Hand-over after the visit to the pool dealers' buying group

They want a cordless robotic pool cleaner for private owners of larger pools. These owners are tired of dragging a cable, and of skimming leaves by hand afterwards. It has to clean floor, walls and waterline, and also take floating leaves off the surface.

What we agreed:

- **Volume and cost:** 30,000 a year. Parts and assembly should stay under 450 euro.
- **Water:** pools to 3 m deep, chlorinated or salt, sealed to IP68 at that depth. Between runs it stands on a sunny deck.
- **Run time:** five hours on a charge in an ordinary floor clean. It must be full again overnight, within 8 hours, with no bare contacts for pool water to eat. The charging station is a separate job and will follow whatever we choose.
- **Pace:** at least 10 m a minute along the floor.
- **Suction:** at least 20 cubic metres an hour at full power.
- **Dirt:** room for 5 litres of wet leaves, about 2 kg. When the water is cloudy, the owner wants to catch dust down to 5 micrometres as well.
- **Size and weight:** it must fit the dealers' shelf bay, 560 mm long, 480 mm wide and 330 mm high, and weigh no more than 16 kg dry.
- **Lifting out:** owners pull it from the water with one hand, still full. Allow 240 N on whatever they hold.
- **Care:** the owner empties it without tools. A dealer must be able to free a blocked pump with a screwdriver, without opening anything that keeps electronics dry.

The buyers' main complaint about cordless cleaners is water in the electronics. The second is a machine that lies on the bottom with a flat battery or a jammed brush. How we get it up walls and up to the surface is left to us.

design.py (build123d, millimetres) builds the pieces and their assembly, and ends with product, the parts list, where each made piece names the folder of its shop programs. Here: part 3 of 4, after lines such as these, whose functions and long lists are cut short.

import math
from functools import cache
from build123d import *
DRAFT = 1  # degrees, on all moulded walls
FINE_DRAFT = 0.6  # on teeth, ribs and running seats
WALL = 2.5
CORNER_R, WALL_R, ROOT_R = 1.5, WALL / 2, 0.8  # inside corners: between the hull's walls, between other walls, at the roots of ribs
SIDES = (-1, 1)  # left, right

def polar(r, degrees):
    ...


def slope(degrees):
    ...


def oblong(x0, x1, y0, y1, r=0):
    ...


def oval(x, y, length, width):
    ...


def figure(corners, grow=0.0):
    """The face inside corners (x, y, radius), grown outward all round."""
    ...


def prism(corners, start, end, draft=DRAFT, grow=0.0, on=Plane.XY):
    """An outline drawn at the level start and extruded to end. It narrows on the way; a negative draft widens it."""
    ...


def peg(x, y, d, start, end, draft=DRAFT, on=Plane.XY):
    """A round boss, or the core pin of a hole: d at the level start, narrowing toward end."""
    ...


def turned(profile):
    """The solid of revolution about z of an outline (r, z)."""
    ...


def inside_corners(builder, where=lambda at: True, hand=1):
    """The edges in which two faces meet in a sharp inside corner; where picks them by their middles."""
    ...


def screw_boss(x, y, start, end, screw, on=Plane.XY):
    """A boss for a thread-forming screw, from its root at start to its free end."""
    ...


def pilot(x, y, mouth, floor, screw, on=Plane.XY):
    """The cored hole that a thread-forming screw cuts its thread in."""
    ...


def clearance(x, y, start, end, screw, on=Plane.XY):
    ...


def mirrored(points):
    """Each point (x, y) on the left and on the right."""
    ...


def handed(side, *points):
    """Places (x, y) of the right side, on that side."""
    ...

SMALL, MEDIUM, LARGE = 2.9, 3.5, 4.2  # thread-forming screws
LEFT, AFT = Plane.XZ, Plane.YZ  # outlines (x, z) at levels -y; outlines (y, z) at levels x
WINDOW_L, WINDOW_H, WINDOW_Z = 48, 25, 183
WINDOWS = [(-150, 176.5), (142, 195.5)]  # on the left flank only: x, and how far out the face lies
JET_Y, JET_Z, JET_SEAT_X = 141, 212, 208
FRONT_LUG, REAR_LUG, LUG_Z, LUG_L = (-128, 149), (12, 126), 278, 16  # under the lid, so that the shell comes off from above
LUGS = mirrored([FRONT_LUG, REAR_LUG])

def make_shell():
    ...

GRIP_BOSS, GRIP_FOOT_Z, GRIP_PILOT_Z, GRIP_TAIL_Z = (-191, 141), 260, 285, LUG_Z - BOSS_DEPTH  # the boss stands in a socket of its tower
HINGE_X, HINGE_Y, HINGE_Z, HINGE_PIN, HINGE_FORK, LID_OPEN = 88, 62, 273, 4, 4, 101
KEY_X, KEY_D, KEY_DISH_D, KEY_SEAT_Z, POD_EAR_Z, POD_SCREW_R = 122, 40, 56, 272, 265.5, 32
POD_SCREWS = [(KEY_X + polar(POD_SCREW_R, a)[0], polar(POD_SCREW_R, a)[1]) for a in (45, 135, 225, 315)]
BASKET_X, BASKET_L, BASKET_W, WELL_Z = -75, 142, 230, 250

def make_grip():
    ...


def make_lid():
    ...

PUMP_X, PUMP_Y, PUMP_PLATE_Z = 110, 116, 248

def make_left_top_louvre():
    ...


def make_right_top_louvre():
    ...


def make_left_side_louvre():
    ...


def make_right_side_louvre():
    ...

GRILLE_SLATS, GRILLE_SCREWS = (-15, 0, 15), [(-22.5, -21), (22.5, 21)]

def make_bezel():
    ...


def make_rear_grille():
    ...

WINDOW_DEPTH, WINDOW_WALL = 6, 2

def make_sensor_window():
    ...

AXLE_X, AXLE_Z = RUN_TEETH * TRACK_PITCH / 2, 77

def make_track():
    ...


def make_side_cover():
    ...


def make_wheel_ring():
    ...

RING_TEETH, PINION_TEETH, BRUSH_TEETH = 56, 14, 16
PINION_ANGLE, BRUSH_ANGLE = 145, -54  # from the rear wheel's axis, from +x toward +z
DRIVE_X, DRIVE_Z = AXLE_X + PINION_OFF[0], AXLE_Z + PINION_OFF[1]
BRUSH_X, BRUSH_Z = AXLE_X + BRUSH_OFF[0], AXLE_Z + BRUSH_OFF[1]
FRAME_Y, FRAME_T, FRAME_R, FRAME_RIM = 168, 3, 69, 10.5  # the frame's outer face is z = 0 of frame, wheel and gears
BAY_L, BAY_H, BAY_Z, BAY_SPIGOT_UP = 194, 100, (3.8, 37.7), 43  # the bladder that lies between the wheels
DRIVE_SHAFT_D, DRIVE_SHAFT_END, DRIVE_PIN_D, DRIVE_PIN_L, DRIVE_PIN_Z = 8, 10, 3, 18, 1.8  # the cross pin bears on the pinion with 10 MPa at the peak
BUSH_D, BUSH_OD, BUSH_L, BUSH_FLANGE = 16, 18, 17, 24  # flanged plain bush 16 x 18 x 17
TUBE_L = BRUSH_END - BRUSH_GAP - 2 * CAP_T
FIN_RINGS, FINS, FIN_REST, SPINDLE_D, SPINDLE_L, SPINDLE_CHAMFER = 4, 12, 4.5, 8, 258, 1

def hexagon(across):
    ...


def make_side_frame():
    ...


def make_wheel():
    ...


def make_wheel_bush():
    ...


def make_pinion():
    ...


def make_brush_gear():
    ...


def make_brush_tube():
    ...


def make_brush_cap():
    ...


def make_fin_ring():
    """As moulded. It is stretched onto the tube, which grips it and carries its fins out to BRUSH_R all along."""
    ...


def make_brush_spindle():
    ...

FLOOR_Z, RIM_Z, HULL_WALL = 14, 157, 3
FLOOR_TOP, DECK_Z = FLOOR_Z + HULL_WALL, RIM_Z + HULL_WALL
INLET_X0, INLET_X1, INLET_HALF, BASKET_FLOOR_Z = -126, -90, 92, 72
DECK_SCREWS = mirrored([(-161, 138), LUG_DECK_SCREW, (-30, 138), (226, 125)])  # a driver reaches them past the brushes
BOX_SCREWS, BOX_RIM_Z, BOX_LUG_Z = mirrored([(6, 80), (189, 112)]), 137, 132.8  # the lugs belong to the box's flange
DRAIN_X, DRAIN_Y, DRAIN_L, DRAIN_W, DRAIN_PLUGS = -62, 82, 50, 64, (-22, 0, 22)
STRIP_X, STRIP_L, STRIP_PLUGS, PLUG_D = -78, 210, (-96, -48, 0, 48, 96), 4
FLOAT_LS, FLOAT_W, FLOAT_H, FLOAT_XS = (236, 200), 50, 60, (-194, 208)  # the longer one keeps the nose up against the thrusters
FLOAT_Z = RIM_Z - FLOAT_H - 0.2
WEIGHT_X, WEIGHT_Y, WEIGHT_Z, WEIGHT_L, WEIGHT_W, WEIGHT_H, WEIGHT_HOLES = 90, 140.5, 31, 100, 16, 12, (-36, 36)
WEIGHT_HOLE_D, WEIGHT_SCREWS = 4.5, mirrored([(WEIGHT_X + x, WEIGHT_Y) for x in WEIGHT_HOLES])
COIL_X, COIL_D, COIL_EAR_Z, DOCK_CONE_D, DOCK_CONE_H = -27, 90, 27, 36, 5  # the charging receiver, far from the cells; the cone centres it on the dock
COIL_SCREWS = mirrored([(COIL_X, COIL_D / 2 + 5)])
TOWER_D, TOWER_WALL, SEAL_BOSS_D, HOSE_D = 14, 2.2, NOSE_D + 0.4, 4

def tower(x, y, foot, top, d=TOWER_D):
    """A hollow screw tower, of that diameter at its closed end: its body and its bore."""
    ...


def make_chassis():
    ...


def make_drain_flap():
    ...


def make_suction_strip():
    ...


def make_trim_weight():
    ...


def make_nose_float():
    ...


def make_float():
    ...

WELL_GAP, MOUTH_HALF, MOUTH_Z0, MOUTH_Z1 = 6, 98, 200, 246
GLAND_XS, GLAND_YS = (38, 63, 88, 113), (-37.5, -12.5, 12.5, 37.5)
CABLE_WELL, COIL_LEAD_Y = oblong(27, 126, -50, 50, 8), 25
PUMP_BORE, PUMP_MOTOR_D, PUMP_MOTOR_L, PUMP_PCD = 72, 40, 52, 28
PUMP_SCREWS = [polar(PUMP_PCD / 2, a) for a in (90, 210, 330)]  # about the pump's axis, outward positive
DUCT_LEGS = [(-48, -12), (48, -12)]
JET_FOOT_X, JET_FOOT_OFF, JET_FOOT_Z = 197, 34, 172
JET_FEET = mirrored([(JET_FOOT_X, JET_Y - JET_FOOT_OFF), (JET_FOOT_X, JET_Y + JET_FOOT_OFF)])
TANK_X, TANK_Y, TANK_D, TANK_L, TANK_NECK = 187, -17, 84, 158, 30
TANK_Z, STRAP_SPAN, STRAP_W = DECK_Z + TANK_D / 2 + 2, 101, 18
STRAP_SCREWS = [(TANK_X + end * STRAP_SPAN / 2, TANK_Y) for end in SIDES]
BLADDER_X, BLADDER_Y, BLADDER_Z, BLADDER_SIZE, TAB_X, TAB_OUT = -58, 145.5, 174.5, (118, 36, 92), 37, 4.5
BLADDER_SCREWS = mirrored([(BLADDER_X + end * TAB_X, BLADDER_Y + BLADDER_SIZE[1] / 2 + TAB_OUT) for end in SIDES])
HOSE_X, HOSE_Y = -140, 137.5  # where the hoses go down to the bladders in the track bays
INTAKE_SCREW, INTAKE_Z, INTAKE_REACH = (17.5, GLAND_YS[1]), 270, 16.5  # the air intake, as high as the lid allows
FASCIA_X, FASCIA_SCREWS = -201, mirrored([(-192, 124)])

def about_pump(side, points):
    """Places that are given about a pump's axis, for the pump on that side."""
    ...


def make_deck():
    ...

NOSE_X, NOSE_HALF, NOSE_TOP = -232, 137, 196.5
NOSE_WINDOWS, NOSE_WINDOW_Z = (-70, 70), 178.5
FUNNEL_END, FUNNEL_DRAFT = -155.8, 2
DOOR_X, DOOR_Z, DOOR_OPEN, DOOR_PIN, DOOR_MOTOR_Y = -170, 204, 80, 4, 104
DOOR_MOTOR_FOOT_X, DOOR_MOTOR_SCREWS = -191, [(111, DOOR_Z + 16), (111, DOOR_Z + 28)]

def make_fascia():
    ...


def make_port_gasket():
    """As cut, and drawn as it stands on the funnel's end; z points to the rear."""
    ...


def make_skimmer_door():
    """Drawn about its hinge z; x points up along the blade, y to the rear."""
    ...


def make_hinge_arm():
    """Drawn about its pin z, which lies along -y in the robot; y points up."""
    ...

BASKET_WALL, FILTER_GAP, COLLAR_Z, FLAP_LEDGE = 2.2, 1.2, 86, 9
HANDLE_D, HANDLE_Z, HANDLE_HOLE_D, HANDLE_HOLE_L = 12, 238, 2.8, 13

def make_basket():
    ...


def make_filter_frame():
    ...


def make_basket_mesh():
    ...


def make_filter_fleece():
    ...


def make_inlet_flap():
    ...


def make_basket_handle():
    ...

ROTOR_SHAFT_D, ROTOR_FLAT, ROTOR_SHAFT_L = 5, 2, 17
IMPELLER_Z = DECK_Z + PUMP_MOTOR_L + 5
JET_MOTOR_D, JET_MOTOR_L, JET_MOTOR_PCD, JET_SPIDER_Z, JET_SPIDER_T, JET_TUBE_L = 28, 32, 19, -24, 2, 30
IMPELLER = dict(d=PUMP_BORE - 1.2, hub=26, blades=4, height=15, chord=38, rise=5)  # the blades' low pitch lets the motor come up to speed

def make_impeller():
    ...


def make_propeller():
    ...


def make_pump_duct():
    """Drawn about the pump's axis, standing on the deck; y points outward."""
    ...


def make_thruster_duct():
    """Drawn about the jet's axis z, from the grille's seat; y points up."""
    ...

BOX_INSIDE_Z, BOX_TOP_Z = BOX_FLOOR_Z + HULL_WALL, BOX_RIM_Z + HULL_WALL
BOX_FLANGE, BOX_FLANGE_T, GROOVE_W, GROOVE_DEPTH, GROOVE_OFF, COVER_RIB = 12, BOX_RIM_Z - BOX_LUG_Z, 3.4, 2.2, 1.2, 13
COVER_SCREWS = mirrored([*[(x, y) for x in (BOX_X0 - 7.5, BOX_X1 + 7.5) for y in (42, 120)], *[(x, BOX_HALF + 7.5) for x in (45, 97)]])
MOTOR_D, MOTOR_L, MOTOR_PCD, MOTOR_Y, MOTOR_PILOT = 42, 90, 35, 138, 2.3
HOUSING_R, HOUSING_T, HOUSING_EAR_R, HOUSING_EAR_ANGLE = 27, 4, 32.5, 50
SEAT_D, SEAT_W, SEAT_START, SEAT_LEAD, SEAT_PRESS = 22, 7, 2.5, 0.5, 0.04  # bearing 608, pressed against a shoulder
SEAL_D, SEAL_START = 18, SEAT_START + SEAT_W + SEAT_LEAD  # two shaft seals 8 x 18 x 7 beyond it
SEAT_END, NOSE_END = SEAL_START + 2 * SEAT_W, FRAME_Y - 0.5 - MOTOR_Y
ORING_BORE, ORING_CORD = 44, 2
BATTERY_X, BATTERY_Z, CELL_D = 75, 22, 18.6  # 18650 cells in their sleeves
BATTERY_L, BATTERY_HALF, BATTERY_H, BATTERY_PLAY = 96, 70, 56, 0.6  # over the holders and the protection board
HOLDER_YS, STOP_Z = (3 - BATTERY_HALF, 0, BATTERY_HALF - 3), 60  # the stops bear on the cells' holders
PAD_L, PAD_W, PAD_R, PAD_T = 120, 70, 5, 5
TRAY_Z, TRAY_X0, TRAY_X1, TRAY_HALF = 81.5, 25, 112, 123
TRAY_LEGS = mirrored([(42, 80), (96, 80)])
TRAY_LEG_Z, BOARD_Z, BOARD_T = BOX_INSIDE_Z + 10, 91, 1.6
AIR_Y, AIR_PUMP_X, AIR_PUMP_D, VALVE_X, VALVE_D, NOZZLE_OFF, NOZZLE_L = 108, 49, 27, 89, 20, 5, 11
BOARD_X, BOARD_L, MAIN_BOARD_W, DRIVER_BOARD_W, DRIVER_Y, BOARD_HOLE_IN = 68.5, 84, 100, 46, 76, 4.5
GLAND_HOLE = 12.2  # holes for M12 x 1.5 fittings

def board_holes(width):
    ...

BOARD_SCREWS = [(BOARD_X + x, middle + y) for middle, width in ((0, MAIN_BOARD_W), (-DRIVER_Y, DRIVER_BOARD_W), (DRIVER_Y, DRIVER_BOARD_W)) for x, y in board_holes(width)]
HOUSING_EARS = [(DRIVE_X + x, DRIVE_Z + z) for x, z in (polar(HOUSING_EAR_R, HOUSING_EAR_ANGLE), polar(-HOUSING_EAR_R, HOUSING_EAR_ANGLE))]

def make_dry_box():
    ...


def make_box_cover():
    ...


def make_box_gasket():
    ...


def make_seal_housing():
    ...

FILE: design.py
def make_tray():
    top = TRAY_Z + WALL
    legs = [tower(x, y, top, TRAY_LEG_Z, 12) for x, y in TRAY_LEGS]
    nozzles = mirrored([(x + hand * NOZZLE_OFF, AIR_Y) for x in (AIR_PUMP_X, VALVE_X) for hand in SIDES])
    with BuildPart() as tray:
        add([prism(oblong(TRAY_X0, TRAY_X1, -TRAY_HALF, TRAY_HALF, 5), TRAY_Z, top, 0), *[body for body, _ in legs],
             *[screw_boss(x, y, top, BOARD_Z, SMALL) for x, y in BOARD_SCREWS]])
        fillet(inside_corners(tray, lambda at: at.Z < top - 1), WALL_R)
        add([*[bore for _, bore in legs], *[clearance(x, y, TRAY_LEG_Z, TRAY_LEG_Z + WALL, SMALL) for x, y in TRAY_LEGS],
             *[pilot(x, y, BOARD_Z, TRAY_Z, SMALL) for x, y in BOARD_SCREWS], *[peg(x, y, 5.5, TRAY_Z, top, 0) for x, y in nozzles],
             *[peg(x, y, 4.5, TRAY_Z, top, 0) for x, y in mirrored([(AIR_PUMP_X, AIR_Y + 8), (VALVE_X, AIR_Y + 7)])]], mode=Mode.SUBTRACT)  # the last for their leads
    return tray.part


def make_battery_pad():
    with BuildPart() as pad:  # as cut; the tray squeezes it by a third
        with BuildSketch():
            RectangleRounded(PAD_W, PAD_L, PAD_R)
        extrude(amount=PAD_T)
    return pad.part


def circuit_board(width):
    with BuildPart() as board:
        with BuildSketch():
            RectangleRounded(BOARD_L, width, 3)
            with Locations(board_holes(width)):
                Circle(1.6, mode=Mode.SUBTRACT)
        extrude(amount=BOARD_T)
    return board.part


def make_main_board():
    return circuit_board(MAIN_BOARD_W)


def make_driver_board():
    return circuit_board(DRIVER_BOARD_W)


# Key, with its board and the radio
# The water stands on both sides of the key, so depth does not press it; its magnet works a Hall sensor through the pod's lid.
KEY_TOP_Z, KEY_FLANGE, POD_BORE, POD_FLOOR_Z, POD_LID_Z = 282, 2, 44, 243, 262.5
KEY_BOARD_D, KEY_BOARD_Z, KEY_BOARD_SCREWS = 41, 257, [(0, -16), (0, 16)]
KEY_STROKE, KEY_TILT, MAGNET_D, MAGNET_H = 2, 5, 6, 3
MAGNET_Z = POD_LID_Z + WALL + KEY_STROKE


def make_key():
    r, low, top, pocket = KEY_D / 2, KEY_SEAT_Z - KEY_FLANGE, KEY_TOP_Z, MAGNET_D / 2 - 0.2
    with BuildPart() as key:
        add(turned([(0, top), (r - 6.5, top - 0.3), (r - 5.5, top - 1.1), (r - 4.5, top - 0.4), (r - 1.2, top - 0.6), (r, top - 2), (r + 0.2, KEY_SEAT_Z), (POD_BORE / 2 + 2.5, KEY_SEAT_Z),
                    (POD_BORE / 2 + 2.5, low), (r - 1.6, low), (r - 2, top - 2.6), (5, top - 2.6), (4.5, MAGNET_Z), (pocket, MAGNET_Z), (pocket, MAGNET_Z + MAGNET_H), (0, MAGNET_Z + MAGNET_H)]))
    return key.part


def make_key_pod():
    rim = KEY_SEAT_Z - 0.8 * KEY_FLANGE
    with BuildPart() as pod:
        add([peg(0, 0, POD_BORE + 4.2, POD_EAR_Z, end) for end in (rim, POD_FLOOR_Z)])
        with PolarLocations(0, 4, start_angle=45):
            add(prism(oblong(15, POD_SCREW_R + 4.5, -4.5, 4.5, 4), POD_EAR_Z, POD_EAR_Z - WALL, 0))
        add([peg(0, 0, POD_BORE, POD_LID_Z, rim, -DRAFT), peg(0, 0, POD_BORE - 2, POD_LID_Z, POD_FLOOR_Z + WALL), peg(0, 0, GLAND_HOLE, POD_FLOOR_Z, POD_FLOOR_Z + WALL, 0),
             prism(oblong(-30, 30, -2.5, 2.5), POD_EAR_Z, rim + 1, -DRAFT),  # lets the water in under the key
             *[clearance(x - KEY_X, y, POD_EAR_Z, POD_EAR_Z - WALL, SMALL) for x, y in POD_SCREWS]], mode=Mode.SUBTRACT)
        fillet(inside_corners(pod, lambda at: at.Z < KEY_BOARD_Z), WALL_R)
        add([screw_boss(x, y, POD_FLOOR_Z + WALL, KEY_BOARD_Z, SMALL) - pilot(x, y, KEY_BOARD_Z, POD_FLOOR_Z + WALL, SMALL) for x, y in KEY_BOARD_SCREWS])
    return pod.part


def make_pod_lid():
    with BuildPart() as pod_lid:
        add(peg(0, 0, POD_BORE - 0.1, 0, WALL))
    return pod_lid.part


def make_key_board():
    with BuildPart() as board:
        with BuildSketch():
            Circle(KEY_BOARD_D / 2)
            with Locations(KEY_BOARD_SCREWS):
                Circle(1.6, mode=Mode.SUBTRACT)
        extrude(amount=BOARD_T)
    return board.part


# Air tank
TANK_WALL, TANK_NECK_L, TANK_THREAD_L, TANK_PITCH = 1.4, 12, 8, 3  # the neck's round thread 30 x 3 is left plain in the mould


def tank_place():
    return facing(TANK_X, TANK_Y, TANK_Z, (0, 1, 0))


def tank_body(depth):
    """Its base is a half sphere, in which the relief valve's 2.5 bar make 4 MPa."""
    r, neck, end, top = TANK_D / 2 - depth, TANK_NECK / 2 - depth, TANK_L / 2 - depth, TANK_L / 2 + TANK_NECK_L
    profile = [(-1, -end, 0), (r, -end, r - 0.01), (r, end, 23 - depth), (neck, end, 3 + depth), (neck, top, 0), (-1, top, 0)]
    return Solid.revolve((Plane.XZ * (figure(profile) & figure(oblong(0, TANK_D, -TANK_L, TANK_L)))).face(), 360, Axis.Z)


def make_air_tank():
    with BuildPart() as tank:
        add(tank_body(0))
        add(tank_body(TANK_WALL), mode=Mode.SUBTRACT)
    return tank.part


def make_tank_strap():
    """Drawn about the tank's axis y, which lies in the plane of its feet."""
    r = TANK_D / 2
    with BuildPart() as strap:
        with BuildSketch(Plane.XZ):
            with Locations((0, -1.5)):
                Circle(r + WALL + 1.5)
            Rectangle(STRAP_SPAN + 10, 2 * WALL)
            with Locations((0, -1)):
                Circle(r + 1, mode=Mode.SUBTRACT)
            split(bisect_by=Plane.XZ, keep=Keep.BOTTOM)
        extrude(amount=STRAP_W / 2, both=True)
        add(prism(oblong(-70, 70, -STRAP_W / 2, STRAP_W / 2), 0, TANK_D, FINE_DRAFT), mode=Mode.INTERSECT)
        add([clearance(end * STRAP_SPAN / 2, 0, 0, WALL, MEDIUM) for end in SIDES], mode=Mode.SUBTRACT)
    return strap.part


# Bought parts
GLAND_TOP, GLAND_THREAD, GLAND_BORE, LEAD_D = 21, 8, 4.4, 4
SOCKET_TOP, PLUG_THREAD, PLUG_L = 12, 6, 25.5  # M8 round connectors, IEC 61076-2-104
NIPPLE_D, SPIGOT_L, TEE_ARM = 3, 8, 10  # for hose 4 x 2.5; their barbs are left off
ORIFICE_D = 0.5  # of the restrictor in the hose to each side's bladders
INTAKE_H = 8
HEAD_L, HEAD_W, HEAD_T = 38, 18, 13


def pan_screw(d, length, head, height, point):
    with BuildPart() as screw:
        add(turned([(0, -length), (0.1 * d if point else 0.38 * d, -length), (d / 2, -length + (0.8 if point else 0.12) * d), (d / 2, 0), (head / 2, 0),
                    (head / 2, 0.55 * height), (0.33 * head, height), (0, height)]))
        with PolarLocations(0, 2, angular_range=180):
            add(prism(oblong(-0.26 * head, 0.26 * head, -0.06 * head, 0.06 * head), height, 0.4 * height, 0), mode=Mode.SUBTRACT)
    return screw.part


def make_small_screw():
    return pan_screw(SMALL, 9.5, 5.5, 2.4, True)


def make_medium_screw():
    return pan_screw(MEDIUM, 13, 6.6, 2.9, True)


def make_large_screw():
    return pan_screw(LARGE, 13, 8, 3.5, True)


def make_long_screw():
    return pan_screw(LARGE, 22, 8, 3.5, True)


def make_m3_screw():
    return pan_screw(3, 8, 5.6, 2.4, False)


def make_m4_screw():
    return pan_screw(4, 8, 8, 3.1, False)


def ring(bore, outside, low, high):
    with BuildPart() as part:
        add(turned([(bore / 2, low), (outside / 2, low), (outside / 2, high), (bore / 2, high)]))
    return part.part


def make_toothed_washer():
    with BuildPart() as washer:
        add(ring(4.3, 8, 0, 0.5))
        with PolarLocations(4, 8):
            Box(1.8, 0.8, 2, mode=Mode.SUBTRACT)
    return washer.part


def grooved_pin(d, length):
    with BuildPart() as pin:
        Cylinder(d / 2, length, align=(Align.CENTER, Align.CENTER, Align.MIN))
        chamfer(pin.edges().filter_by(GeomType.CIRCLE), d / 10)
    return pin.part


def make_dowel():
    return grooved_pin(4, 16)


def make_drive_pin():
    return grooved_pin(DRIVE_PIN_D, DRIVE_PIN_L)


def make_key_magnet():
    with BuildPart() as magnet:
        Cylinder(MAGNET_D / 2, MAGNET_H, align=(Align.CENTER, Align.CENTER, Align.MIN))
    return magnet.part


def make_flanged_bush():
    with BuildPart() as bush:
        add(turned([(BUSH_D / 2, 1 - BUSH_L), (BUSH_OD / 2 - 0.3, 1 - BUSH_L), (BUSH_OD / 2, 1.8 - BUSH_L), (BUSH_OD / 2, 0), (BUSH_FLANGE / 2, 0), (BUSH_FLANGE / 2, 1), (BUSH_D / 2, 1)]))
    return bush.part


def make_bearing_inner():
    return ring(DRIVE_SHAFT_D, 12.5, 0, SEAT_W)


def make_bearing_outer():
    return ring(12.6, SEAT_D, 0, SEAT_W)


def make_shaft_seal():
    r, h, w = DRIVE_SHAFT_D / 2 - 0.1, (SEAL_D - DRIVE_SHAFT_D) / 2 + 0.1, SEAT_W
    case = [(0.93, 0), (1, 0.1), (1, 0.9), (0.93, 1), (0.76, 1), (0.72, 0.95), (0.72, 0.28)]
    lip = [(0.3, 0.28), (0.25, 0.42), (0.3, 0.56), (0.3, 0.76), (0.36, 0.8), (0.36, 0.88), (0.3, 0.95), (0.23, 0.95), (0, 0.72), (0.205, 0.28), (0.22, 0)]
    with BuildPart() as seal:
        add(turned([(r + a * h, b * w) for a, b in [*case, *lip]]))
    return seal.part


def make_o_ring():
    with BuildPart() as o_ring:
        Torus((ORING_BORE + ORING_CORD) / 2, ORING_CORD / 2)
    return o_ring.part


def motor_case(d, length, shaft, pilot_d, pilot_l, holes, steps=()):
    """A motor's case behind its front face z = 0, with the tapped holes in that face or in the rear one."""
    with BuildPart() as case:
        Cylinder(d / 2, length, align=(Align.CENTER, Align.CENTER, Align.MAX))
        chamfer(case.edges().filter_by(GeomType.CIRCLE), 0.8)
        add(peg(0, 0, pilot_d, 0, pilot_l, 0))
        add([peg(0, 0, shaft + 0.06, pilot_l, -20, 0), *[peg(x, y, 3, z, z + (7 if z else -7), 0) for x, y, z in holes],
             *[ring(d - 1, d + 1, -z - 1, -z) for z in steps]], mode=Mode.SUBTRACT)
    return case.part


def motor_shaft(d, end, thread, tapped):
    with BuildPart() as shaft:
        add(peg(0, 0, d, -19.9, end, 0))
        chamfer(shaft.faces().sort_by(Axis.Z)[-1].edges(), 0.4)
        add(peg(0, 0, thread, end, end - tapped, 0), mode=Mode.SUBTRACT)
    return shaft.part


DRIVE_SHAFT_L, DRIVE_TAPPED, ROTOR_TAPPED = FRAME_Y + DRIVE_SHAFT_END - MOTOR_Y, 6.3, 9
MOTOR_HOLES = [(*polar(MOTOR_PCD / 2, a), 0) for a in (45, 135, 225, 315)]
PUMP_HOLES = [(x, y, -PUMP_MOTOR_L) for x, y in PUMP_SCREWS]
JET_HOLES = [(side * JET_MOTOR_PCD / 2, 0, 0) for side in SIDES]


def make_drive_motor():
    return motor_case(MOTOR_D, MOTOR_L, DRIVE_SHAFT_D, SEAT_D - 0.1, MOTOR_PILOT, MOTOR_HOLES, (40, 78))


def make_drive_shaft():
    with BuildPart() as shaft:
        add(motor_shaft(DRIVE_SHAFT_D - 0.02, DRIVE_SHAFT_L, 4, DRIVE_TAPPED))
        add(peg(0, FRAME_Y + DRIVE_PIN_Z - MOTOR_Y, DRIVE_PIN_D, -DRIVE_SHAFT_D, DRIVE_SHAFT_D, 0, AFT), mode=Mode.SUBTRACT)
    return shaft.part


def make_pump_motor():
    return motor_case(PUMP_MOTOR_D, PUMP_MOTOR_L, ROTOR_SHAFT_D, 18, 4, PUMP_HOLES, (10,))


def make_jet_motor():
    return motor_case(JET_MOTOR_D, JET_MOTOR_L, ROTOR_SHAFT_D, 8, 2.5, JET_HOLES, (6,))


def make_rotor_shaft():
    with BuildPart() as shaft:
        add(motor_shaft(ROTOR_SHAFT_D, ROTOR_SHAFT_L, 3, ROTOR_TAPPED))
        add(prism(oblong(ROTOR_FLAT, ROTOR_SHAFT_D, -ROTOR_SHAFT_D, ROTOR_SHAFT_D), 4.8, ROTOR_SHAFT_L, 0), mode=Mode.SUBTRACT)
    return shaft.part


def make_door_motor():
    """Drawn about the door's hinge."""
    foot, y = DOOR_MOTOR_FOOT_X - DOOR_X, DOOR_MOTOR_Y
    with BuildPart() as motor:
        add([peg(0, 0, 22, y, y + 42, 0), prism([(-11, 0, 0), (-4, foot, 0), (32.5, foot, 0), (32.5, foot + 5, 0), (11, 0, 0)], y, y + 2.5, 0),
             prism(oblong(-4, 32.5, foot, foot + WALL), y, y + 11.5, 0)])
        add([peg(0, 0, DOOR_PIN + 0.06, y, y + 15, 0), *[clearance(z - DOOR_Z, at, -foot + 1, -foot - 4, SMALL, Plane.XZ) for at, z in DOOR_MOTOR_SCREWS]], mode=Mode.SUBTRACT)
    return motor.part


def make_door_shaft():
    with BuildPart() as shaft:
        add(peg(0, 0, DOOR_PIN, MOUTH_HALF - 10.5, DOOR_MOTOR_Y + 14.9, 0))
        add(prism(oblong(1.5, 4, -4, 4), MOUTH_HALF - 11, MOUTH_HALF + 0.3, 0), mode=Mode.SUBTRACT)
    return shaft.part


def make_battery():
    """Two blocks of 14 cells, nested five, four and five, in three holders, under the protection board."""
    r, rim = CELL_D / 2, (BATTERY_L - 5 * CELL_D) / 2
    with BuildPart() as battery:
        with BuildSketch(Plane.XZ):
            with Locations([((k - (n - 1) / 2) * CELL_D, rim + r + row * r * math.sqrt(3)) for row, n in enumerate((5, 4, 5)) for k in range(n)]):
                Circle(r - 0.05)
            with Locations((0, BATTERY_H / 2 + 4)):
                Rectangle(BATTERY_L - CELL_D, BATTERY_H - 8)
        extrude(amount=BATTERY_HALF - 1, both=True)
        add([prism(oblong(-BATTERY_L / 2, BATTERY_L / 2, 0, BATTERY_H - 2.5, 5), y - 3, y + 3, 0, on=Plane.XZ) for y in HOLDER_YS])
    return battery.part


def make_coil():
    """Coil, rectifier and charger, potted under a finned aluminium lid. Drawn from the underside of its ears."""
    low = FLOOR_TOP + 0.2 - COIL_EAR_Z
    with BuildPart() as coil:
        add([peg(0, 0, COIL_D, low, WALL, 0), prism(oval(0, 0, COIL_D + 19, 9), 0, WALL, 0).rotate(Axis.Z, 90),
             *[prism(oblong(-38, 38, y - 0.75, y + 0.75), WALL, WALL + 18, 0) for y in range(-18, 19, 6)]])
        add([peg(0, 0, DOCK_CONE_D + 3.5, low, low + DOCK_CONE_H + 0.3, 30), *[clearance(x - COIL_X, y, 0, WALL, SMALL) for x, y in COIL_SCREWS]], mode=Mode.SUBTRACT)
    return coil.part


def air_part(d, waist):
    """A pump or valve that stands between the box's floor and the tray, with two hose nipples."""
    height = TRAY_Z - BOX_INSIDE_Z
    with BuildPart() as part:
        add(turned([(0, 0), (d / 2, 0), (d / 2, waist), (d / 2 - 1, waist), (d / 2 - 1, waist + 2), (d / 2, waist + 2), (d / 2, height), (0, height)]))
        add([peg(hand * NOZZLE_OFF, 0, NIPPLE_D, height, height + NOZZLE_L, 0) for hand in SIDES])
    return part.part


def make_air_pump():
    return air_part(AIR_PUMP_D, 34)


def make_air_valve():
    return air_part(VALVE_D, 40)


def threaded_body(profile):
    """A fitting with an M12 x 1.5 thread under a hexagon, which bears on z = 0."""
    with BuildPart() as fitting:
        add([prism(hexagon(15), 0, 4.5, 0), turned([(0, -GLAND_THREAD), (5.4, -GLAND_THREAD), (6, 0.6 - GLAND_THREAD), (6, 4.5), *profile])])
    return fitting.part


def make_gland():
    with BuildPart() as gland:
        add([threaded_body([(6, 13), (7.2, 13), (7.2, 16), (6.2, 19.2), (4, GLAND_TOP), (0, GLAND_TOP)]), prism(hexagon(15), 6, 13.5, 0)])
        add(peg(0, 0, GLAND_BORE, -GLAND_THREAD, GLAND_TOP, 0), mode=Mode.SUBTRACT)
    return gland.part


def make_bulkhead():
    with BuildPart() as bulkhead:
        add(threaded_body([(4.8, 4.5), (4.8, 12), (3.2, 12), (3.2, 13.5), (4.8, 13.5), (4.8, 14.5), (0, 14.5)]))
        add(peg(0, 0, GLAND_BORE, -GLAND_THREAD, GLAND_TOP, 0), mode=Mode.SUBTRACT)
    return bulkhead.part


def make_socket():
    return threaded_body([(4, 4.5), (4, SOCKET_TOP), (0, SOCKET_TOP)])


def make_cable_plug():
    """Drawn from the socket's top."""
    low, top = -PLUG_THREAD, PLUG_L - PLUG_THREAD
    with BuildPart() as cable_plug:
        add(turned([(0, 0), (4, 0), (4, low), (5, low), (5, 2), (4.2, 2), (4.2, 3), (4.6, 3), (4.6, 12), (3, top), (0, top)]))
    return cable_plug.part


def make_gland_nut():
    with BuildPart() as nut:
        add(prism(hexagon(17), 0, 4, 0))
        add(peg(0, 0, 12, 0, 4, 0), mode=Mode.SUBTRACT)
    return nut.part


def make_water_sensor():
    return threaded_body([(5.5, 4.5), (5.5, 8), (0, 13.5)])


def make_depth_sensor():
    with BuildPart() as sensor:
        add(threaded_body([(5.5, 4.5), (5.5, 10), (0, 10)]))
        add(peg(0, 0, 3, 10, 8, 0), mode=Mode.SUBTRACT)
    return sensor.part


def one_way_valve(d, height):
    """It lets air out through the holes in its cap, and no water in."""
    with BuildPart() as valve:
        add(threaded_body([(d / 2, 4.5), (d / 2, height - 1), (d / 2 - 1, height), (0, height)]))
        with PolarLocations(0, 4):
            add(peg(0, height - 3, 2, d / 2 - 2, d, 0, AFT), mode=Mode.SUBTRACT)
    return valve.part


def make_exhaust_valve():
    return one_way_valve(11, 16)


def make_box_vent():
    return one_way_valve(14, 10)


def make_air_intake():
    """Drawn about its screw, from the underside of its lug. Its membrane passes air and holds water back."""
    with BuildPart() as intake:
        add([peg(INTAKE_REACH, 0, 16, -INTAKE_H, INTAKE_H, 0), peg(INTAKE_REACH, 0, NIPPLE_D, -INTAKE_H, -INTAKE_H - SPIGOT_L, 0), prism(oblong(-4.5, INTAKE_REACH, -4.5, 4.5, 4), 0, WALL, 0)])
        add([peg(INTAKE_REACH, 0, 13, INTAKE_H, INTAKE_H - 0.6, 0), clearance(0, 0, 0, WALL, MEDIUM)], mode=Mode.SUBTRACT)
    return intake.part


def make_hose_tee():
    """Its run lies along z, and its branch points along x."""
    with BuildPart() as tee:
        add([peg(0, 0, NIPPLE_D, -TEE_ARM, TEE_ARM, 0), peg(0, 0, NIPPLE_D, 0, TEE_ARM, 0, AFT), peg(0, 0, NIPPLE_D + 2, -3, 3, 0)])
    return tee.part


def make_restrictor():
    """Drawn about its middle; the air passes along z."""
    with BuildPart() as restrictor:
        add([peg(0, 0, NIPPLE_D, -TEE_ARM, TEE_ARM, 0), peg(0, 0, NIPPLE_D + 2, -3, 3, 0)])
        add([peg(0, 0, ORIFICE_D, -TEE_ARM, TEE_ARM, 0), *[peg(0, 0, 2, end * 0.5, end * TEE_ARM, 0) for end in SIDES]], mode=Mode.SUBTRACT)
    return restrictor.part


def make_ranging_head():
    with BuildPart() as head:
        add(prism(oval(0, 0, HEAD_L, HEAD_W), -WINDOW_WALL, -WINDOW_WALL - HEAD_T, 0))
        fillet(head.faces().sort_by(Axis.Z)[0].edges(), 2)
    return head.part


SPIGOT_UP, FILM = BLADDER_SIZE[2] - 10, 0.5  # the water empties a bladder from below, so its spigots are at the top


def bag(x, y, z, middle):
    """A bladder's film, drawn full, about its middle at that level."""
    with BuildPart() as film:
        for depth, mode in ((0, Mode.ADD), (FILM, Mode.SUBTRACT)):
            with BuildPart(mode=mode) as skin_side:
                with Locations((0, 0, middle)):
                    Box(x - 2 * depth, y - 2 * depth, z - 2 * depth)
                fillet(skin_side.edges(), 5 - depth)
    return film.part


def make_bladder():
    """Drawn from the level of its tabs, which point along y. A pierced tube joins its spigots, so that it passes air when it is flat."""
    (length, width, height), across = BLADDER_SIZE, HOSE_Y - BLADDER_Y
    end = length / 2 + SPIGOT_L
    with BuildPart() as bladder:
        add([bag(length, width, height, height / 2 - 3), peg(across, SPIGOT_UP, NIPPLE_D, -end, end, 0, AFT)])
        add([peg(across, SPIGOT_UP, 2, -end, end, 0, AFT), *[peg(x, across, 1.5, SPIGOT_UP, SPIGOT_UP + 2, 0) for x in range(-50, 51, 25)]], mode=Mode.SUBTRACT)
        for x in (-TAB_X, TAB_X):
            y = width / 2 + TAB_OUT
            add(prism(oblong(x - 6, x + 6, width / 2 - 0.7, y + 3.3), 0, 2, 0) - clearance(x, y, 0, 2, SMALL))
    return bladder.part


def make_bay_bladder():
    """Drawn on the side frame, through which its spigot points."""
    (low, high), tip = BAY_Z, -SPIGOT_L
    with BuildPart() as bladder:
        add([bag(BAY_L, BAY_H, high - low, (low + high) / 2), peg(0, BAY_SPIGOT_UP, NIPPLE_D, low + FILM, tip, 0)])
        add(peg(0, BAY_SPIGOT_UP, 2, low + FILM, tip, 0), mode=Mode.SUBTRACT)
    return bladder.part


TANK_CAP_T, TANK_NIPPLE_X = 9, -24


def make_tank_cap():
    with BuildPart() as cap:
        add(turned([(0, 0.1), (TANK_NECK / 2, 0.1), (TANK_NECK / 2, -TANK_THREAD_L), (TANK_NECK / 2 + 2, -TANK_THREAD_L), (TANK_NECK / 2 + 2, TANK_CAP_T),
                    (5, TANK_CAP_T), (5, TANK_CAP_T + 6), (0, TANK_CAP_T + 6)]))  # the relief valve stands on its top
        add(peg(0, TANK_CAP_T / 2, NIPPLE_D, 0, TANK_NIPPLE_X, 0, AFT))
    return cap.part


# Where the copies stand
UP, DOWN, FORWARD, BACK = [0, 0, 1], [0, 0, -1], [-1, 0, 0], [1, 0, 0]
HANDS = {-1: "left", 1: "right"}
ENDS = {-1: "front", 1: "rear"}
CORNERS = [(side, end) for side in SIDES for end in SIDES]
# The ports in the box's cover, row by row from the front left. Each kind of lead has a socket that takes no other plug.
PORTS = dict(zip(("nose heads", "water", "bladders", "door", "flank heads", "intake", "depth", "coil", "vent", "key", "exhaust", "tank",
                  "left pump", "left thruster", "right thruster", "right pump"), [(x, y) for x in GLAND_XS for y in GLAND_YS]))
UNIONS, HEAD_PORTS, MOTOR_PORTS = ("bladders", "intake", "tank"), ("nose heads", "flank heads"), list(PORTS)[-4:]
# Plugs on the boards, about each board's middle
MAIN_PLUGS = {"battery": (34, -2), "thermistor": (36, 10), "coil": (36, 20), "nose heads": (-35, -13), "flank heads": (-35, -26), "door": (-35, 13),
              "water": (-22, -27), "key": (-22, 27), "depth": (-8, 27), "tank sensor": (-11, -26),
              **{f"{HANDS[side]} {name}": (x, side * y) for side in SIDES
                 for name, x, y in (("drive", 26, 34), ("power", 16, 43.5), ("signal", 0, 44), ("valve", -14, 44), ("air pump", -25, 44))}}
DRIVER_PLUGS = {"pump": (-19, 17), "thruster": (19, 17), "power": (16, -17), "signal": (-16, -17)}
XT_PITCH, VH_PITCH, PH_PITCH, TANK_SENSOR_H = 5, 3.96, 2, 8
RED_WIRE, BLACK_WIRE, JACKET, HOSE = "red plastic", "black plastic", "black rubber", "#9fd0e8 plastic"
LOOP_X, LOOP_W, LOOP_LOW, LOOP_HIGH, FILL_Z, BLOW_Z = 156, 22, 110, 122.6, 119, 114.5  # the layers of leads and hoses in the box
SIDE_HOSE_Z = 205  # over the deck
# Hose tees: place, way of the run, way of the branch
TEES = {"pump": (((AIR_PUMP_X + VALVE_X) / 2, -AIR_Y, FILL_Z), BACK, (0, 1, 0)), "sensor": ((80, MAIN_PLUGS["tank sensor"][1], FILL_Z), (0, 1, 0), FORWARD),
        "valve": ((100, 25, BLOW_Z), (0, 1, 0), FORWARD), "sides": ((*PORTS["bladders"], SIDE_HOSE_Z), (0, 1, 0), DOWN)}
SIDE_HOSE = [(PORTS["bladders"][0], 45), (30, 128)]  # the straight run to each side's bladders, with the restrictor in its middle


def facing(x, y, z, way, x_dir=None):
    """A place whose z points that way."""
    return Location(Plane((x, y, z), x_dir=x_dir or ((0, 1, 0) if way[0] else (1, 0, 0)), z_dir=tuple(way)))


def flank(side, x, y, z):
    """A place on one flank: z outward, x to the rear."""
    return facing(x, side * y, z, (0, side, 0))


def upright(side, x, y, z):
    """A place on one flank: z outward, y up."""
    return facing(x, side * y, z, (0, side, 0), (-side, 0, 0))


def seen_from(side, angle):
    """An angle from +x toward +z, as it lies in an upright place."""
    return 180 - angle if side > 0 else angle


def in_mesh(side, angle, teeth):
    """The turn of a gear that meshes inside a wheel, in that direction from the wheel's axis."""
    return Rot(Z=seen_from(side, angle) * (1 - RING_TEETH / teeth))


def drive(side, y):
    return upright(side, DRIVE_X, y, DRIVE_Z) * in_mesh(side, PINION_ANGLE, PINION_TEETH)


def cartridge(side, out=0):
    return upright(side, DRIVE_X, MOTOR_Y + out, DRIVE_Z) * Rot(Z=seen_from(side, HOUSING_EAR_ANGLE))


def axle(side, end, out=0):
    return upright(side, end * AXLE_X, FRAME_Y + out, AXLE_Z)


def brush(side, end, y):
    return upright(side, end * BRUSH_X, y, BRUSH_Z) * in_mesh(side, BRUSH_ANGLE if end > 0 else 180 - BRUSH_ANGLE, BRUSH_TEETH)


def pump(side, z):
    return Pos(PUMP_X, side * PUMP_Y, z) * Rot(Z=90 - 90 * side)


def mouth(side):
    return facing(JET_SEAT_X, side * JET_Y, JET_Z, BACK, (0, side, 0))


def jet(side, z=0):
    return facing(JET_SEAT_X + z, side * JET_Y, JET_Z, BACK)


def on_cover(port, up=0):
    return Pos(*PORTS[port], BOX_TOP_Z + up)


def in_side_hose(side, along=0):
    """A place on the hose to that side's bladders, so far outward from the middle of its restrictor."""
    inner, outer = [Vector(x, y, SIDE_HOSE_Z) for x, y in handed(side, *SIDE_HOSE)]
    return facing(*(inner + outer) / 2, outer - inner, UP) * Pos(0, 0, along)

def lead(d, finish, *corners):
    """A cable or hose on the frame along straight runs, bent between them at a little over three diameters."""
    points, through = [Vector(p) for p in corners], []
    ways = [(b - a).normalized() for a, b in zip(points, points[1:])]
    for point, come, go in zip(points[1:], ways, ways[1:]):
        reach = 3.1 * d * math.tan(math.radians(come.get_angle(go)) / 2)
        through += [(point - come * reach, come), (point + go * reach, go)]
    return {"d": d, "finish": finish, "through": [["frame", [round(v, 2) for v in at], [round(v, 3) for v in way]] for at, way in [(points[0], ways[0]), *through, (points[-1], ways[-1])]]}


def twin(d, pitch, *corners):
    """A red and a black wire side by side; pitch leads from their plug's first pin to its second."""
    return [lead(d, finish, *[Vector(p) + Vector(pitch) * hand / 2 for p in corners]) for hand, finish in zip(SIDES, (RED_WIRE, BLACK_WIRE))]


def plug(name, side=0):
    """Where a plug stands on the main board, or on the driver board of that side."""
    x, y = (DRIVER_PLUGS if side else MAIN_PLUGS)[name]
    return BOARD_X + x, side * DRIVER_Y + y


def jumper(start, end, height, z0=BOARD_Z + BOARD_T):
    """The corners of a lead that rises from one place in the box and drops onto a plug."""
    return (*start, z0), (*start, height), (*end, height), (*end, BOARD_Z + BOARD_T)


def looped(start, port):
    """A lead from a plug in the box to its port. It lies in a loop between the drive motors, so that the cover lifts off by 100 mm."""
    x, y = PORTS[port]
    turn_x, turn_y = LOOP_X - (GLAND_XS[-1] - x) / 5, y - math.copysign((GLAND_XS[-1] - x) / 8, y)
    past_motor = [(106, math.copysign(41, y), LOOP_LOW)] if abs(start[1]) > MOTOR_Y - MOTOR_L else []
    return lead(3, JACKET, (*start, BOARD_Z + BOARD_T), (*start, LOOP_LOW), *past_motor, (turn_x, turn_y + math.copysign(LOOP_W, y * (25 - abs(y))), LOOP_LOW),
                (turn_x, turn_y, LOOP_HIGH), (x, y, LOOP_HIGH), (x, y, BOX_TOP_Z - GLAND_THREAD))


def from_socket(port, d, height, *onward):
    """The lead that is screwed onto a socket outside. It rises to that height."""
    return lead(d, JACKET, (*PORTS[port], BOX_TOP_Z + SOCKET_TOP + PLUG_L - PLUG_THREAD), (*PORTS[port], height), *onward)


def electric_runs():
    heads = [(x, WINDOW_WALL + HEAD_T / 2 - y) for x, y in WINDOWS]
    nose_x, low, lane, riser, under_deck = NOSE_X + WINDOW_WALL + HEAD_T, DECK_Z + 3, 130.5, -146, BOX_TOP_Z + 5
    pack_x, pack_z = TRAY_X1 + 6, BATTERY_Z + BATTERY_H - 2.5
    runs = [
        *twin(2.4, (0, XT_PITCH), *jumper((pack_x, plug("battery")[1]), plug("battery"), 116, pack_z)),
        *twin(1.3, (0, PH_PITCH), *jumper((pack_x, 3), plug("thermistor"), 105, pack_z)),
        *[looped(plug(name), name) for name in (*HEAD_PORTS, "water", "depth", "key", "door", "coil")],
        from_socket("key", LEAD_D, 228, (PORTS["key"][0], -44, 228), (136, -44, 228), (136, 44, 228), (74, 44, 228), (74, -44, 221), (136, -44, 221), (136, 44, 221), (74, 44, 221),
                    (74, 0, 203), (KEY_X, 0, 203), (KEY_X, 0, KEY_BOARD_Z)),  # its two turns let the panel lie beside the robot, still plugged in
        from_socket("coil", LEAD_D, 186, (40, COIL_LEAD_Y, 186), (40, COIL_LEAD_Y, under_deck), (0.5, COIL_LEAD_Y, under_deck), (0.5, COIL_LEAD_Y, COIL_EAR_Z + WALL)),
        from_socket("door", LEAD_D, 193, (12, 90, low), (12, 109, low), (-7, lane, low), (riser, lane, low), (riser, lane, DOOR_Z), (DOOR_X + 11, lane, DOOR_Z)),
        from_socket("nose heads", 3, 190, (12, -90, low), (12, -109, low), (-7, -lane, low), (-158, -lane, low), (-185, -100, NOSE_WINDOW_Z),
                    (-185, NOSE_WINDOWS[0] - 5, NOSE_WINDOW_Z), (nose_x, NOSE_WINDOWS[0] - 5, NOSE_WINDOW_Z)),
        lead(3, JACKET, (nose_x, NOSE_WINDOWS[0] + 5, NOSE_WINDOW_Z), (-188, NOSE_WINDOWS[0] + 5, NOSE_WINDOW_Z), (-188, NOSE_WINDOWS[1], NOSE_WINDOW_Z), (nose_x, NOSE_WINDOWS[1], NOSE_WINDOW_Z)),
        from_socket("flank heads", 3, 245, (72, 40, 245), (50, 40, 245), (50, -52, 245), (50, -52, 190),  # this loop lets the shell lie beside the robot, still plugged in
                    (34, -60, 190), (34, -150, WINDOW_Z), (75, heads[1][1] + 8, WINDOW_Z), (heads[1][0] - HEAD_L / 2, heads[1][1] + 3, WINDOW_Z)),
        lead(3, JACKET, (heads[1][0] - HEAD_L / 2, heads[1][1] + 3, WINDOW_Z - 4), (60, -182, WINDOW_Z - 4), (10, -174.5, low + 1), (-104, -174.5, low + 1),
             (-119, heads[0][1], WINDOW_Z), (heads[0][0] + HEAD_L / 2, heads[0][1], WINDOW_Z)),  # along the shell, with which it comes off
    ]
    for side, hand in HANDS.items():
        runs += [
            lead(LEAD_D, JACKET, (DRIVE_X, side * (MOTOR_Y - MOTOR_L), DRIVE_Z + 5), (DRIVE_X, plug(f"{hand} drive")[1], DRIVE_Z + 5), (*plug(f"{hand} drive"), DRIVE_Z + 5), (*plug(f"{hand} drive"), BOARD_Z + BOARD_T)),
            *twin(2.1, (VH_PITCH, 0), *jumper(plug(f"{hand} power"), plug("power", side), 107)),
            lead(2.5, JACKET, *jumper(plug(f"{hand} signal"), plug("signal", side), 104)),
            *twin(1.3, (PH_PITCH, 0), *jumper((AIR_PUMP_X, side * (AIR_Y + 8)), plug(f"{hand} air pump"), 106, TRAY_Z)),
            *twin(1.3, (PH_PITCH, 0), *jumper((VALVE_X, side * (AIR_Y + 7)), plug(f"{hand} valve"), 107.5, TRAY_Z)),
            *[looped(plug(motor, side), f"{hand} {motor}") for motor in ("pump", "thruster")],
            from_socket(f"{hand} pump", LEAD_D, 192, (PUMP_X, side * 63, 192), (PUMP_X, side * 63, DECK_Z + 7), (PUMP_X, side * (PUMP_Y - PUMP_MOTOR_D / 2), DECK_Z + 7)),
            from_socket(f"{hand} thruster", LEAD_D, 191, (143, side * 45, 172), (143, side * 80, 172), (176, side * 98, 172), (176, side * JET_Y, 180), (176, side * JET_Y, JET_Z - JET_MOTOR_D / 2)),
        ]
    return runs


def air_runs():
    def hose(*corners):
        return lead(HOSE_D, HOSE, *corners)

    def tee(name, end):
        """The tip of one end of a tee's run, or with end 0 of its branch."""
        at, run, branch = map(Vector, TEES[name])
        return at + (run * end if end else branch) * TEE_ARM

    def nipple(x, side, hand, height):
        """The corners that rise from a nipple of a pump or valve."""
        return [(x + hand * NOZZLE_OFF, side * AIR_Y, z) for z in (TRAY_Z + NOZZLE_L, height)]

    def through(port, *heights):
        return [(*PORTS[port], z) for z in heights]

    spigot_z, bay_z, cap_y = BLADDER_Z + SPIGOT_UP, AXLE_Z + BAY_SPIGOT_UP, TANK_Y + TANK_L / 2 + TANK_NECK_L + TANK_CAP_T / 2
    spigot_x, intake = [BLADDER_X + end * (BLADDER_SIZE[0] / 2 + SPIGOT_L) for end in SIDES], (INTAKE_SCREW[0] + INTAKE_REACH, INTAKE_SCREW[1])
    runs = [
        hose(*nipple(AIR_PUMP_X, -1, 1, 106), (54, -80, FILL_Z), (30, -25, FILL_Z), *through("intake", FILL_Z, 208), (*intake, 238), (*intake, INTAKE_Z - INTAKE_H - SPIGOT_L)),
        hose(*nipple(AIR_PUMP_X, -1, -1, FILL_Z), tee("pump", -1)),
        hose(*nipple(VALVE_X, -1, 1, FILL_Z), tee("pump", 1)),
        hose(tee("pump", 0), (69, -75, FILL_Z), (80, -50, FILL_Z), tee("sensor", -1)),
        hose(tee("sensor", 0), (*plug("tank sensor"), FILL_Z), (*plug("tank sensor"), BOARD_Z + BOARD_T + TANK_SENSOR_H)),
        hose(tee("sensor", 1), (80, 0, FILL_Z), (48, 28, FILL_Z), *through("tank", FILL_Z, TANK_Z), (110, 55, TANK_Z), (112, 70, TANK_Z), (140, cap_y, TANK_Z), (TANK_X + TANK_NIPPLE_X, cap_y, TANK_Z)),
        hose(*nipple(VALVE_X, -1, -1, 106), (84, -80, BLOW_Z), (100, -30, BLOW_Z), tee("valve", -1)),
        hose(tee("valve", 0), (68, 25, BLOW_Z), *through("bladders", BLOW_Z), tee("sides", 0)),
        hose(tee("valve", 1), (100, 60, BLOW_Z), *nipple(VALVE_X, 1, 1, BLOW_Z)[::-1]),
        hose(*nipple(VALVE_X, 1, -1, BLOW_Z), *nipple(AIR_PUMP_X, 1, 1, BLOW_Z)[::-1]),
        hose(*nipple(AIR_PUMP_X, 1, -1, FILL_Z), (30, 60, FILL_Z), (48, 0, BLOW_Z), *through("exhaust", FILL_Z, BOX_TOP_Z - GLAND_THREAD)),
    ]
    for side in SIDES:
        inner, outer = [(x, y, SIDE_HOSE_Z) for x, y in handed(side, *SIDE_HOSE)]
        runs += [hose(tee("sides", side), inner, in_side_hose(side, -TEE_ARM).position),
                 hose(in_side_hose(side, TEE_ARM).position, outer, (21.5, side * HOSE_Y, 235), (21.5, side * HOSE_Y, spigot_z), (spigot_x[1], side * HOSE_Y, spigot_z)),
                 hose((spigot_x[0], side * HOSE_Y, spigot_z), (HOSE_X, side * HOSE_Y, spigot_z), (HOSE_X, side * HOSE_Y, 138), (HOSE_X + 12, side * 124, bay_z),
                      (0, side * 124, bay_z), (0, side * (FRAME_Y - SPIGOT_L), bay_z))]
    return runs


def copies(name, *numbers):
    return [f"{name}-{n}" for n in numbers]


def every(name, count):
    return copies(name, *range(1, count + 1))


def put(names, way=None, travel=30):
    return {"put": [names] if isinstance(names, str) else names, **({"from": list(way), "travel": travel} if way else {})}


def outward(side):
    return [0, side, 0]


def nth(side, count=1):
    """The numbers of the copies that belong to one side; the left come first."""
    return range(1 + count * (side > 0), 1 + count + count * (side > 0))


def corner(side, end, count=1):
    first = CORNERS.index((side, end)) * count
    return range(first + 1, first + count + 1)


if __name__ == "__main__":
    small, medium, large, m3, m4 = make_small_screw(), make_medium_screw(), make_large_screw(), make_m3_screw(), make_m4_screw()
    track, side_cover, wheel_ring, side_frame, wheel, wheel_bush = make_track(), make_side_cover(), make_wheel_ring(), make_side_frame(), make_wheel(), make_wheel_bush()
    pinion, brush_gear, flanged_bush, washer, dowel = make_pinion(), make_brush_gear(), make_flanged_bush(), make_toothed_washer(), make_dowel()
    brush_tube, brush_cap, fin_ring, brush_spindle = make_brush_tube(), make_brush_cap(), make_fin_ring(), make_brush_spindle()
    drive_motor, drive_shaft, seal_housing, shaft_seal, o_ring = make_drive_motor(), make_drive_shaft(), make_seal_housing(), make_shaft_seal(), make_o_ring()
    bearing_inner, bearing_outer, drive_pin, gland_nut = make_bearing_inner(), make_bearing_outer(), make_drive_pin(), make_gland_nut()
    bulkhead, socket, cable_plug, trim_weight, long_screw = make_bulkhead(), make_socket(), make_cable_plug(), make_trim_weight(), make_long_screw()
    pump_motor, jet_motor, rotor_shaft, impeller, propeller = make_pump_motor(), make_jet_motor(), make_rotor_shaft(), make_impeller(), make_propeller()
    pump_duct, thruster_duct, bezel, rear_grille = make_pump_duct(), make_thruster_duct(), make_bezel(), make_rear_grille()
    window, head, hinge_arm, drain_flap, inlet_flap = make_sensor_window(), make_ranging_head(), make_hinge_arm(), make_drain_flap(), make_inlet_flap()
    air_pump, air_valve, bladder, bay_bladder, hose_tee, driver_board = make_air_pump(), make_air_valve(), make_bladder(), make_bay_bladder(), make_hose_tee(), make_driver_board()
    restrictor = make_restrictor()

    window_places = [*[flank(-1, x, y, WINDOW_Z) for x, y in WINDOWS], *[facing(NOSE_X, y, NOSE_WINDOW_Z, FORWARD) for y in NOSE_WINDOWS]]
    door_place = facing(DOOR_X, 0, DOOR_Z, (0, 1, 0), (0, 0, 1))
    pump_face = DECK_Z + PUMP_MOTOR_L
    fin_step = TUBE_L / FIN_RINGS

    assembly = Compound(children=[
        Location() * make_chassis(),  # Chassis-1
        *[Pos(DRAIN_X, side * DRAIN_Y, FLOOR_Z) * drain_flap for side in SIDES],  # Drain flap
        Pos(STRIP_X, 0, FLOOR_Z) * make_suction_strip(),  # Suction strip-1
        Pos(FLOAT_XS[0], 0, FLOAT_Z) * make_nose_float(),  # Nose float-1
        Pos(FLOAT_XS[1], 0, FLOAT_Z) * make_float(),  # Float-1
        *[Pos(WEIGHT_X, side * WEIGHT_Y, WEIGHT_Z) * trim_weight for side in SIDES],  # Trim weight
        *[Pos(x, y, WEIGHT_Z + WEIGHT_H) * long_screw for x, y in WEIGHT_SCREWS],  # Weight screw
        Pos(COIL_X, 0, COIL_EAR_Z) * make_coil(),  # Charging coil-1
        *[Pos(x, y, COIL_EAR_Z + WALL) * small for x, y in COIL_SCREWS],  # Coil screw
        Location() * make_dry_box(),  # Dry box-1
        Pos(BATTERY_X, 0, BATTERY_Z) * make_battery(),  # Battery-1
        Pos(BATTERY_X, 0, BATTERY_Z + BATTERY_H) * make_battery_pad(),  # Battery pad-1
        *[Pos(AIR_PUMP_X, side * AIR_Y, BOX_INSIDE_Z) * Rot(Z=90 + 90 * side) * air_pump for side in SIDES],  # Air pump
        *[Pos(VALVE_X, side * AIR_Y, BOX_INSIDE_Z) * air_valve for side in SIDES],  # Air valve
        Location() * make_tray(),  # Tray-1
        *[Pos(x, y, TRAY_LEG_Z + WALL) * small for x, y in TRAY_LEGS],  # Tray screw
        Pos(BOARD_X, 0, BOARD_Z) * make_main_board(),  # Main board-1
        *[Pos(BOARD_X, side * DRIVER_Y, BOARD_Z) * driver_board for side in SIDES],  # Driver board
        *[Pos(x, y, BOARD_Z + BOARD_T) * small for x, y in BOARD_SCREWS],  # Board screw
        *[facing(*at, run, tuple(branch)) * hose_tee for at, run, branch in TEES.values()],  # Hose tee
        *[in_side_hose(side) * restrictor for side in SIDES],  # Hose restrictor
        *[cartridge(side) * seal_housing for side in SIDES],  # Seal housing
        *[cartridge(side, SEAT_END - k * SEAT_W - SEAT_W) * shaft_seal for side in SIDES for k in (0, 1)],  # Shaft seal
        *[cartridge(side, SEAT_START) * bearing_outer for side in SIDES],  # Bearing outer ring
        *[cartridge(side, SEAT_START) * bearing_inner for side in SIDES],  # Bearing inner ring
        *[cartridge(side) * drive_motor for side in SIDES],  # Drive motor
        *[drive(side, MOTOR_Y) * drive_shaft for side in SIDES],  # Drive shaft
        *[drive(side, FRAME_Y + DRIVE_PIN_Z) * Pos(-DRIVE_PIN_L / 2, 0) * Rot(Y=90) * drive_pin for side in SIDES],  # Drive pin
        *[cartridge(side, HOUSING_T) * Pos(x, y) * m3 for side in SIDES for x, y, _ in MOTOR_HOLES],  # Sealing screw
        *[cartridge(side, 0.375 * ORING_CORD) * o_ring for side in SIDES],  # Housing O-ring
        *[flank(side, x, MOTOR_Y + HOUSING_T, z) * medium for side in SIDES for x, z in HOUSING_EARS],  # Housing screw
        Pos(0, 0, BOX_RIM_Z - GROOVE_DEPTH) * make_box_gasket(),  # Box gasket-1
        Location() * make_box_cover(),  # Box cover-1
        *[on_cover(port) * bulkhead for port in UNIONS],  # Bulkhead union
        *[on_cover(port) * socket for port in MOTOR_PORTS],  # Socket
        *[on_cover(port, SOCKET_TOP) * cable_plug for port in MOTOR_PORTS],  # Cable plug
        *[on_cover(port) * socket for port in HEAD_PORTS],  # Head socket
        *[on_cover(port, SOCKET_TOP) * cable_plug for port in HEAD_PORTS],  # Head plug
        on_cover("key") * socket,  # Key socket-1
        on_cover("key", SOCKET_TOP) * cable_plug,  # Key plug-1
        on_cover("door") * socket,  # Door socket-1
        on_cover("door", SOCKET_TOP) * cable_plug,  # Door plug-1
        on_cover("coil") * socket,  # Coil socket-1
        on_cover("coil", SOCKET_TOP) * cable_plug,  # Coil plug-1
        on_cover("water") * make_water_sensor(),  # Water sensor-1
        on_cover("depth") * make_depth_sensor(),  # Depth sensor-1
        on_cover("vent") * make_box_vent(),  # Box vent-1
        on_cover("exhaust") * make_exhaust_valve(),  # Exhaust valve-1
        *[facing(x, y, BOX_RIM_Z, DOWN) * gland_nut for x, y in PORTS.values()],  # Locknut
        *[Pos(x, y, BOX_TOP_Z) * medium for x, y in COVER_SCREWS],  # Cover screw
        *[Pos(x, y, BOX_RIM_Z) * medium for x, y in BOX_SCREWS],  # Box screw
        Location() * make_filter_frame(),  # Fine filter frame-1
        Location() * make_filter_fleece(),  # Fine filter fleece-1

        Location() * make_deck(),  # Deck-1
        *[facing(x, y, RIM_Z - WALL, DOWN) * medium for x, y in DECK_SCREWS],  # Deck screw
        *[pump(side, pump_face) * pump_motor for side in SIDES],  # Pump motor
        *[pump(side, pump_face) * rotor_shaft for side in SIDES],  # Pump shaft
        *[facing(x, y, RIM_Z, DOWN) * m3 for side in SIDES for x, y in about_pump(side, PUMP_SCREWS)],  # Pump motor screw
        *[pump(side, IMPELLER_Z) * impeller for side in SIDES],  # Impeller
        *[pump(side, IMPELLER_Z + IMPELLER["height"]) * m3 for side in SIDES],  # Impeller screw
        *[pump(side, DECK_Z) * pump_duct for side in SIDES],  # Pump duct
        *[Pos(x, y, DECK_Z + WALL) * medium for side in SIDES for x, y in about_pump(side, DUCT_LEGS)],  # Pump duct screw
        Location() * make_left_top_louvre(),  # Left top louvre-1
        Location() * make_right_top_louvre(),  # Right top louvre-1
        *[jet(side) * thruster_duct for side in SIDES],  # Thruster duct
        *[jet(side, JET_SPIDER_Z) * jet_motor for side in SIDES],  # Thruster motor
        *[jet(side, JET_SPIDER_Z) * rotor_shaft for side in SIDES],  # Thruster shaft
        *[jet(side, JET_SPIDER_Z + JET_SPIDER_T) * Pos(x, y) * m3 for side in SIDES for x, y, _ in JET_HOLES],  # Thruster motor screw
        *[jet(side, JET_SPIDER_Z + 5) * propeller for side in SIDES],  # Propeller
        *[jet(side, JET_SPIDER_Z + ROTOR_SHAFT_L + WALL) * m3 for side in SIDES],  # Propeller screw
        *[Pos(x, y, JET_FOOT_Z + WALL) * medium for x, y in JET_FEET],  # Thruster screw
        tank_place() * make_air_tank(),  # Air tank-1
        tank_place() * Pos(0, 0, TANK_L / 2 + TANK_NECK_L) * make_tank_cap(),  # Tank cap-1
        Pos(TANK_X, TANK_Y, TANK_Z) * make_tank_strap(),  # Tank strap-1
        *[Pos(x, y, TANK_Z + WALL) * medium for x, y in STRAP_SCREWS],  # Strap screw
        *[Pos(BLADDER_X, side * BLADDER_Y, BLADDER_Z) * Rot(Z=90 - 90 * side) * bladder for side in SIDES],  # Bladder
        *[Pos(x, y, BLADDER_Z + 2) * small for x, y in BLADDER_SCREWS],  # Bladder screw
        Pos(*INTAKE_SCREW, INTAKE_Z) * make_air_intake(),  # Air intake-1
        Pos(*INTAKE_SCREW, INTAKE_Z + WALL) * medium,  # Intake screw-1
        Location() * make_fascia(),  # Fascia-1
        facing(FUNNEL_END, 0, 0, BACK) * make_port_gasket(),  # Port gasket-1
        door_place * make_skimmer_door(),  # Skimmer door-1
        door_place * Pos(0, 0, 11 - MOUTH_HALF - 16.2) * dowel,  # Door pin-1
        door_place * make_door_motor(),  # Door motor-1
        door_place * make_door_shaft(),  # Door shaft-1
        *[facing(DOOR_MOTOR_FOOT_X + WALL, y, z, BACK) * small for y, z in DOOR_MOTOR_SCREWS],  # Door motor screw
        *[Pos(x, y, DECK_Z + WALL) * medium for x, y in FASCIA_SCREWS],  # Fascia screw
        *[place * window for place in window_places],  # Sensor window
        *[place * head for place in window_places],  # Ranging head

        Location() * make_shell(),  # Shell-1
        Location() * make_left_side_louvre(),  # Left side louvre-1
        Location() * make_right_side_louvre(),  # Right side louvre-1
        *[Pos(x, y, LUG_Z + WALL) * medium for x, y in LUGS],  # Lug screw
        *[facing(x, y, GRIP_FOOT_Z - WALL, DOWN) * medium for x, y in mirrored([GRIP_BOSS])],  # Tower screw
        *[mouth(side) * bezel for side in SIDES],  # Bezel
        *[mouth(side) * rear_grille for side in SIDES],  # Rear grille
        *[mouth(side) * Pos(x, y, WALL) * small for side in SIDES for x, y in GRILLE_SCREWS],  # Grille screw
        Location() * make_grip(),  # Grip-1
        Location() * make_basket(),  # Basket-1
        Location() * make_basket_mesh(),  # Basket mesh-1
        *[Pos(INLET_X0 + FLAP_LEDGE / 2, side * INLET_HALF / 2, COLLAR_Z) * Rot(X=180) * inlet_flap for side in SIDES],  # Inlet flap
        facing(BASKET_X, 0, HANDLE_Z, (0, 1, 0)) * make_basket_handle(),  # Basket handle-1
        *[flank(side, BASKET_X, BASKET_W / 2 - (WELL_Z - HANDLE_Z - 3) * slope(DRAFT), HANDLE_Z) * medium for side in SIDES],  # Handle screw
        Location() * make_lid(),  # Lid-1
        *[flank(-1, HINGE_X, -side * HINGE_Y, HINGE_Z) * hinge_arm for side in SIDES],  # Hinge arm
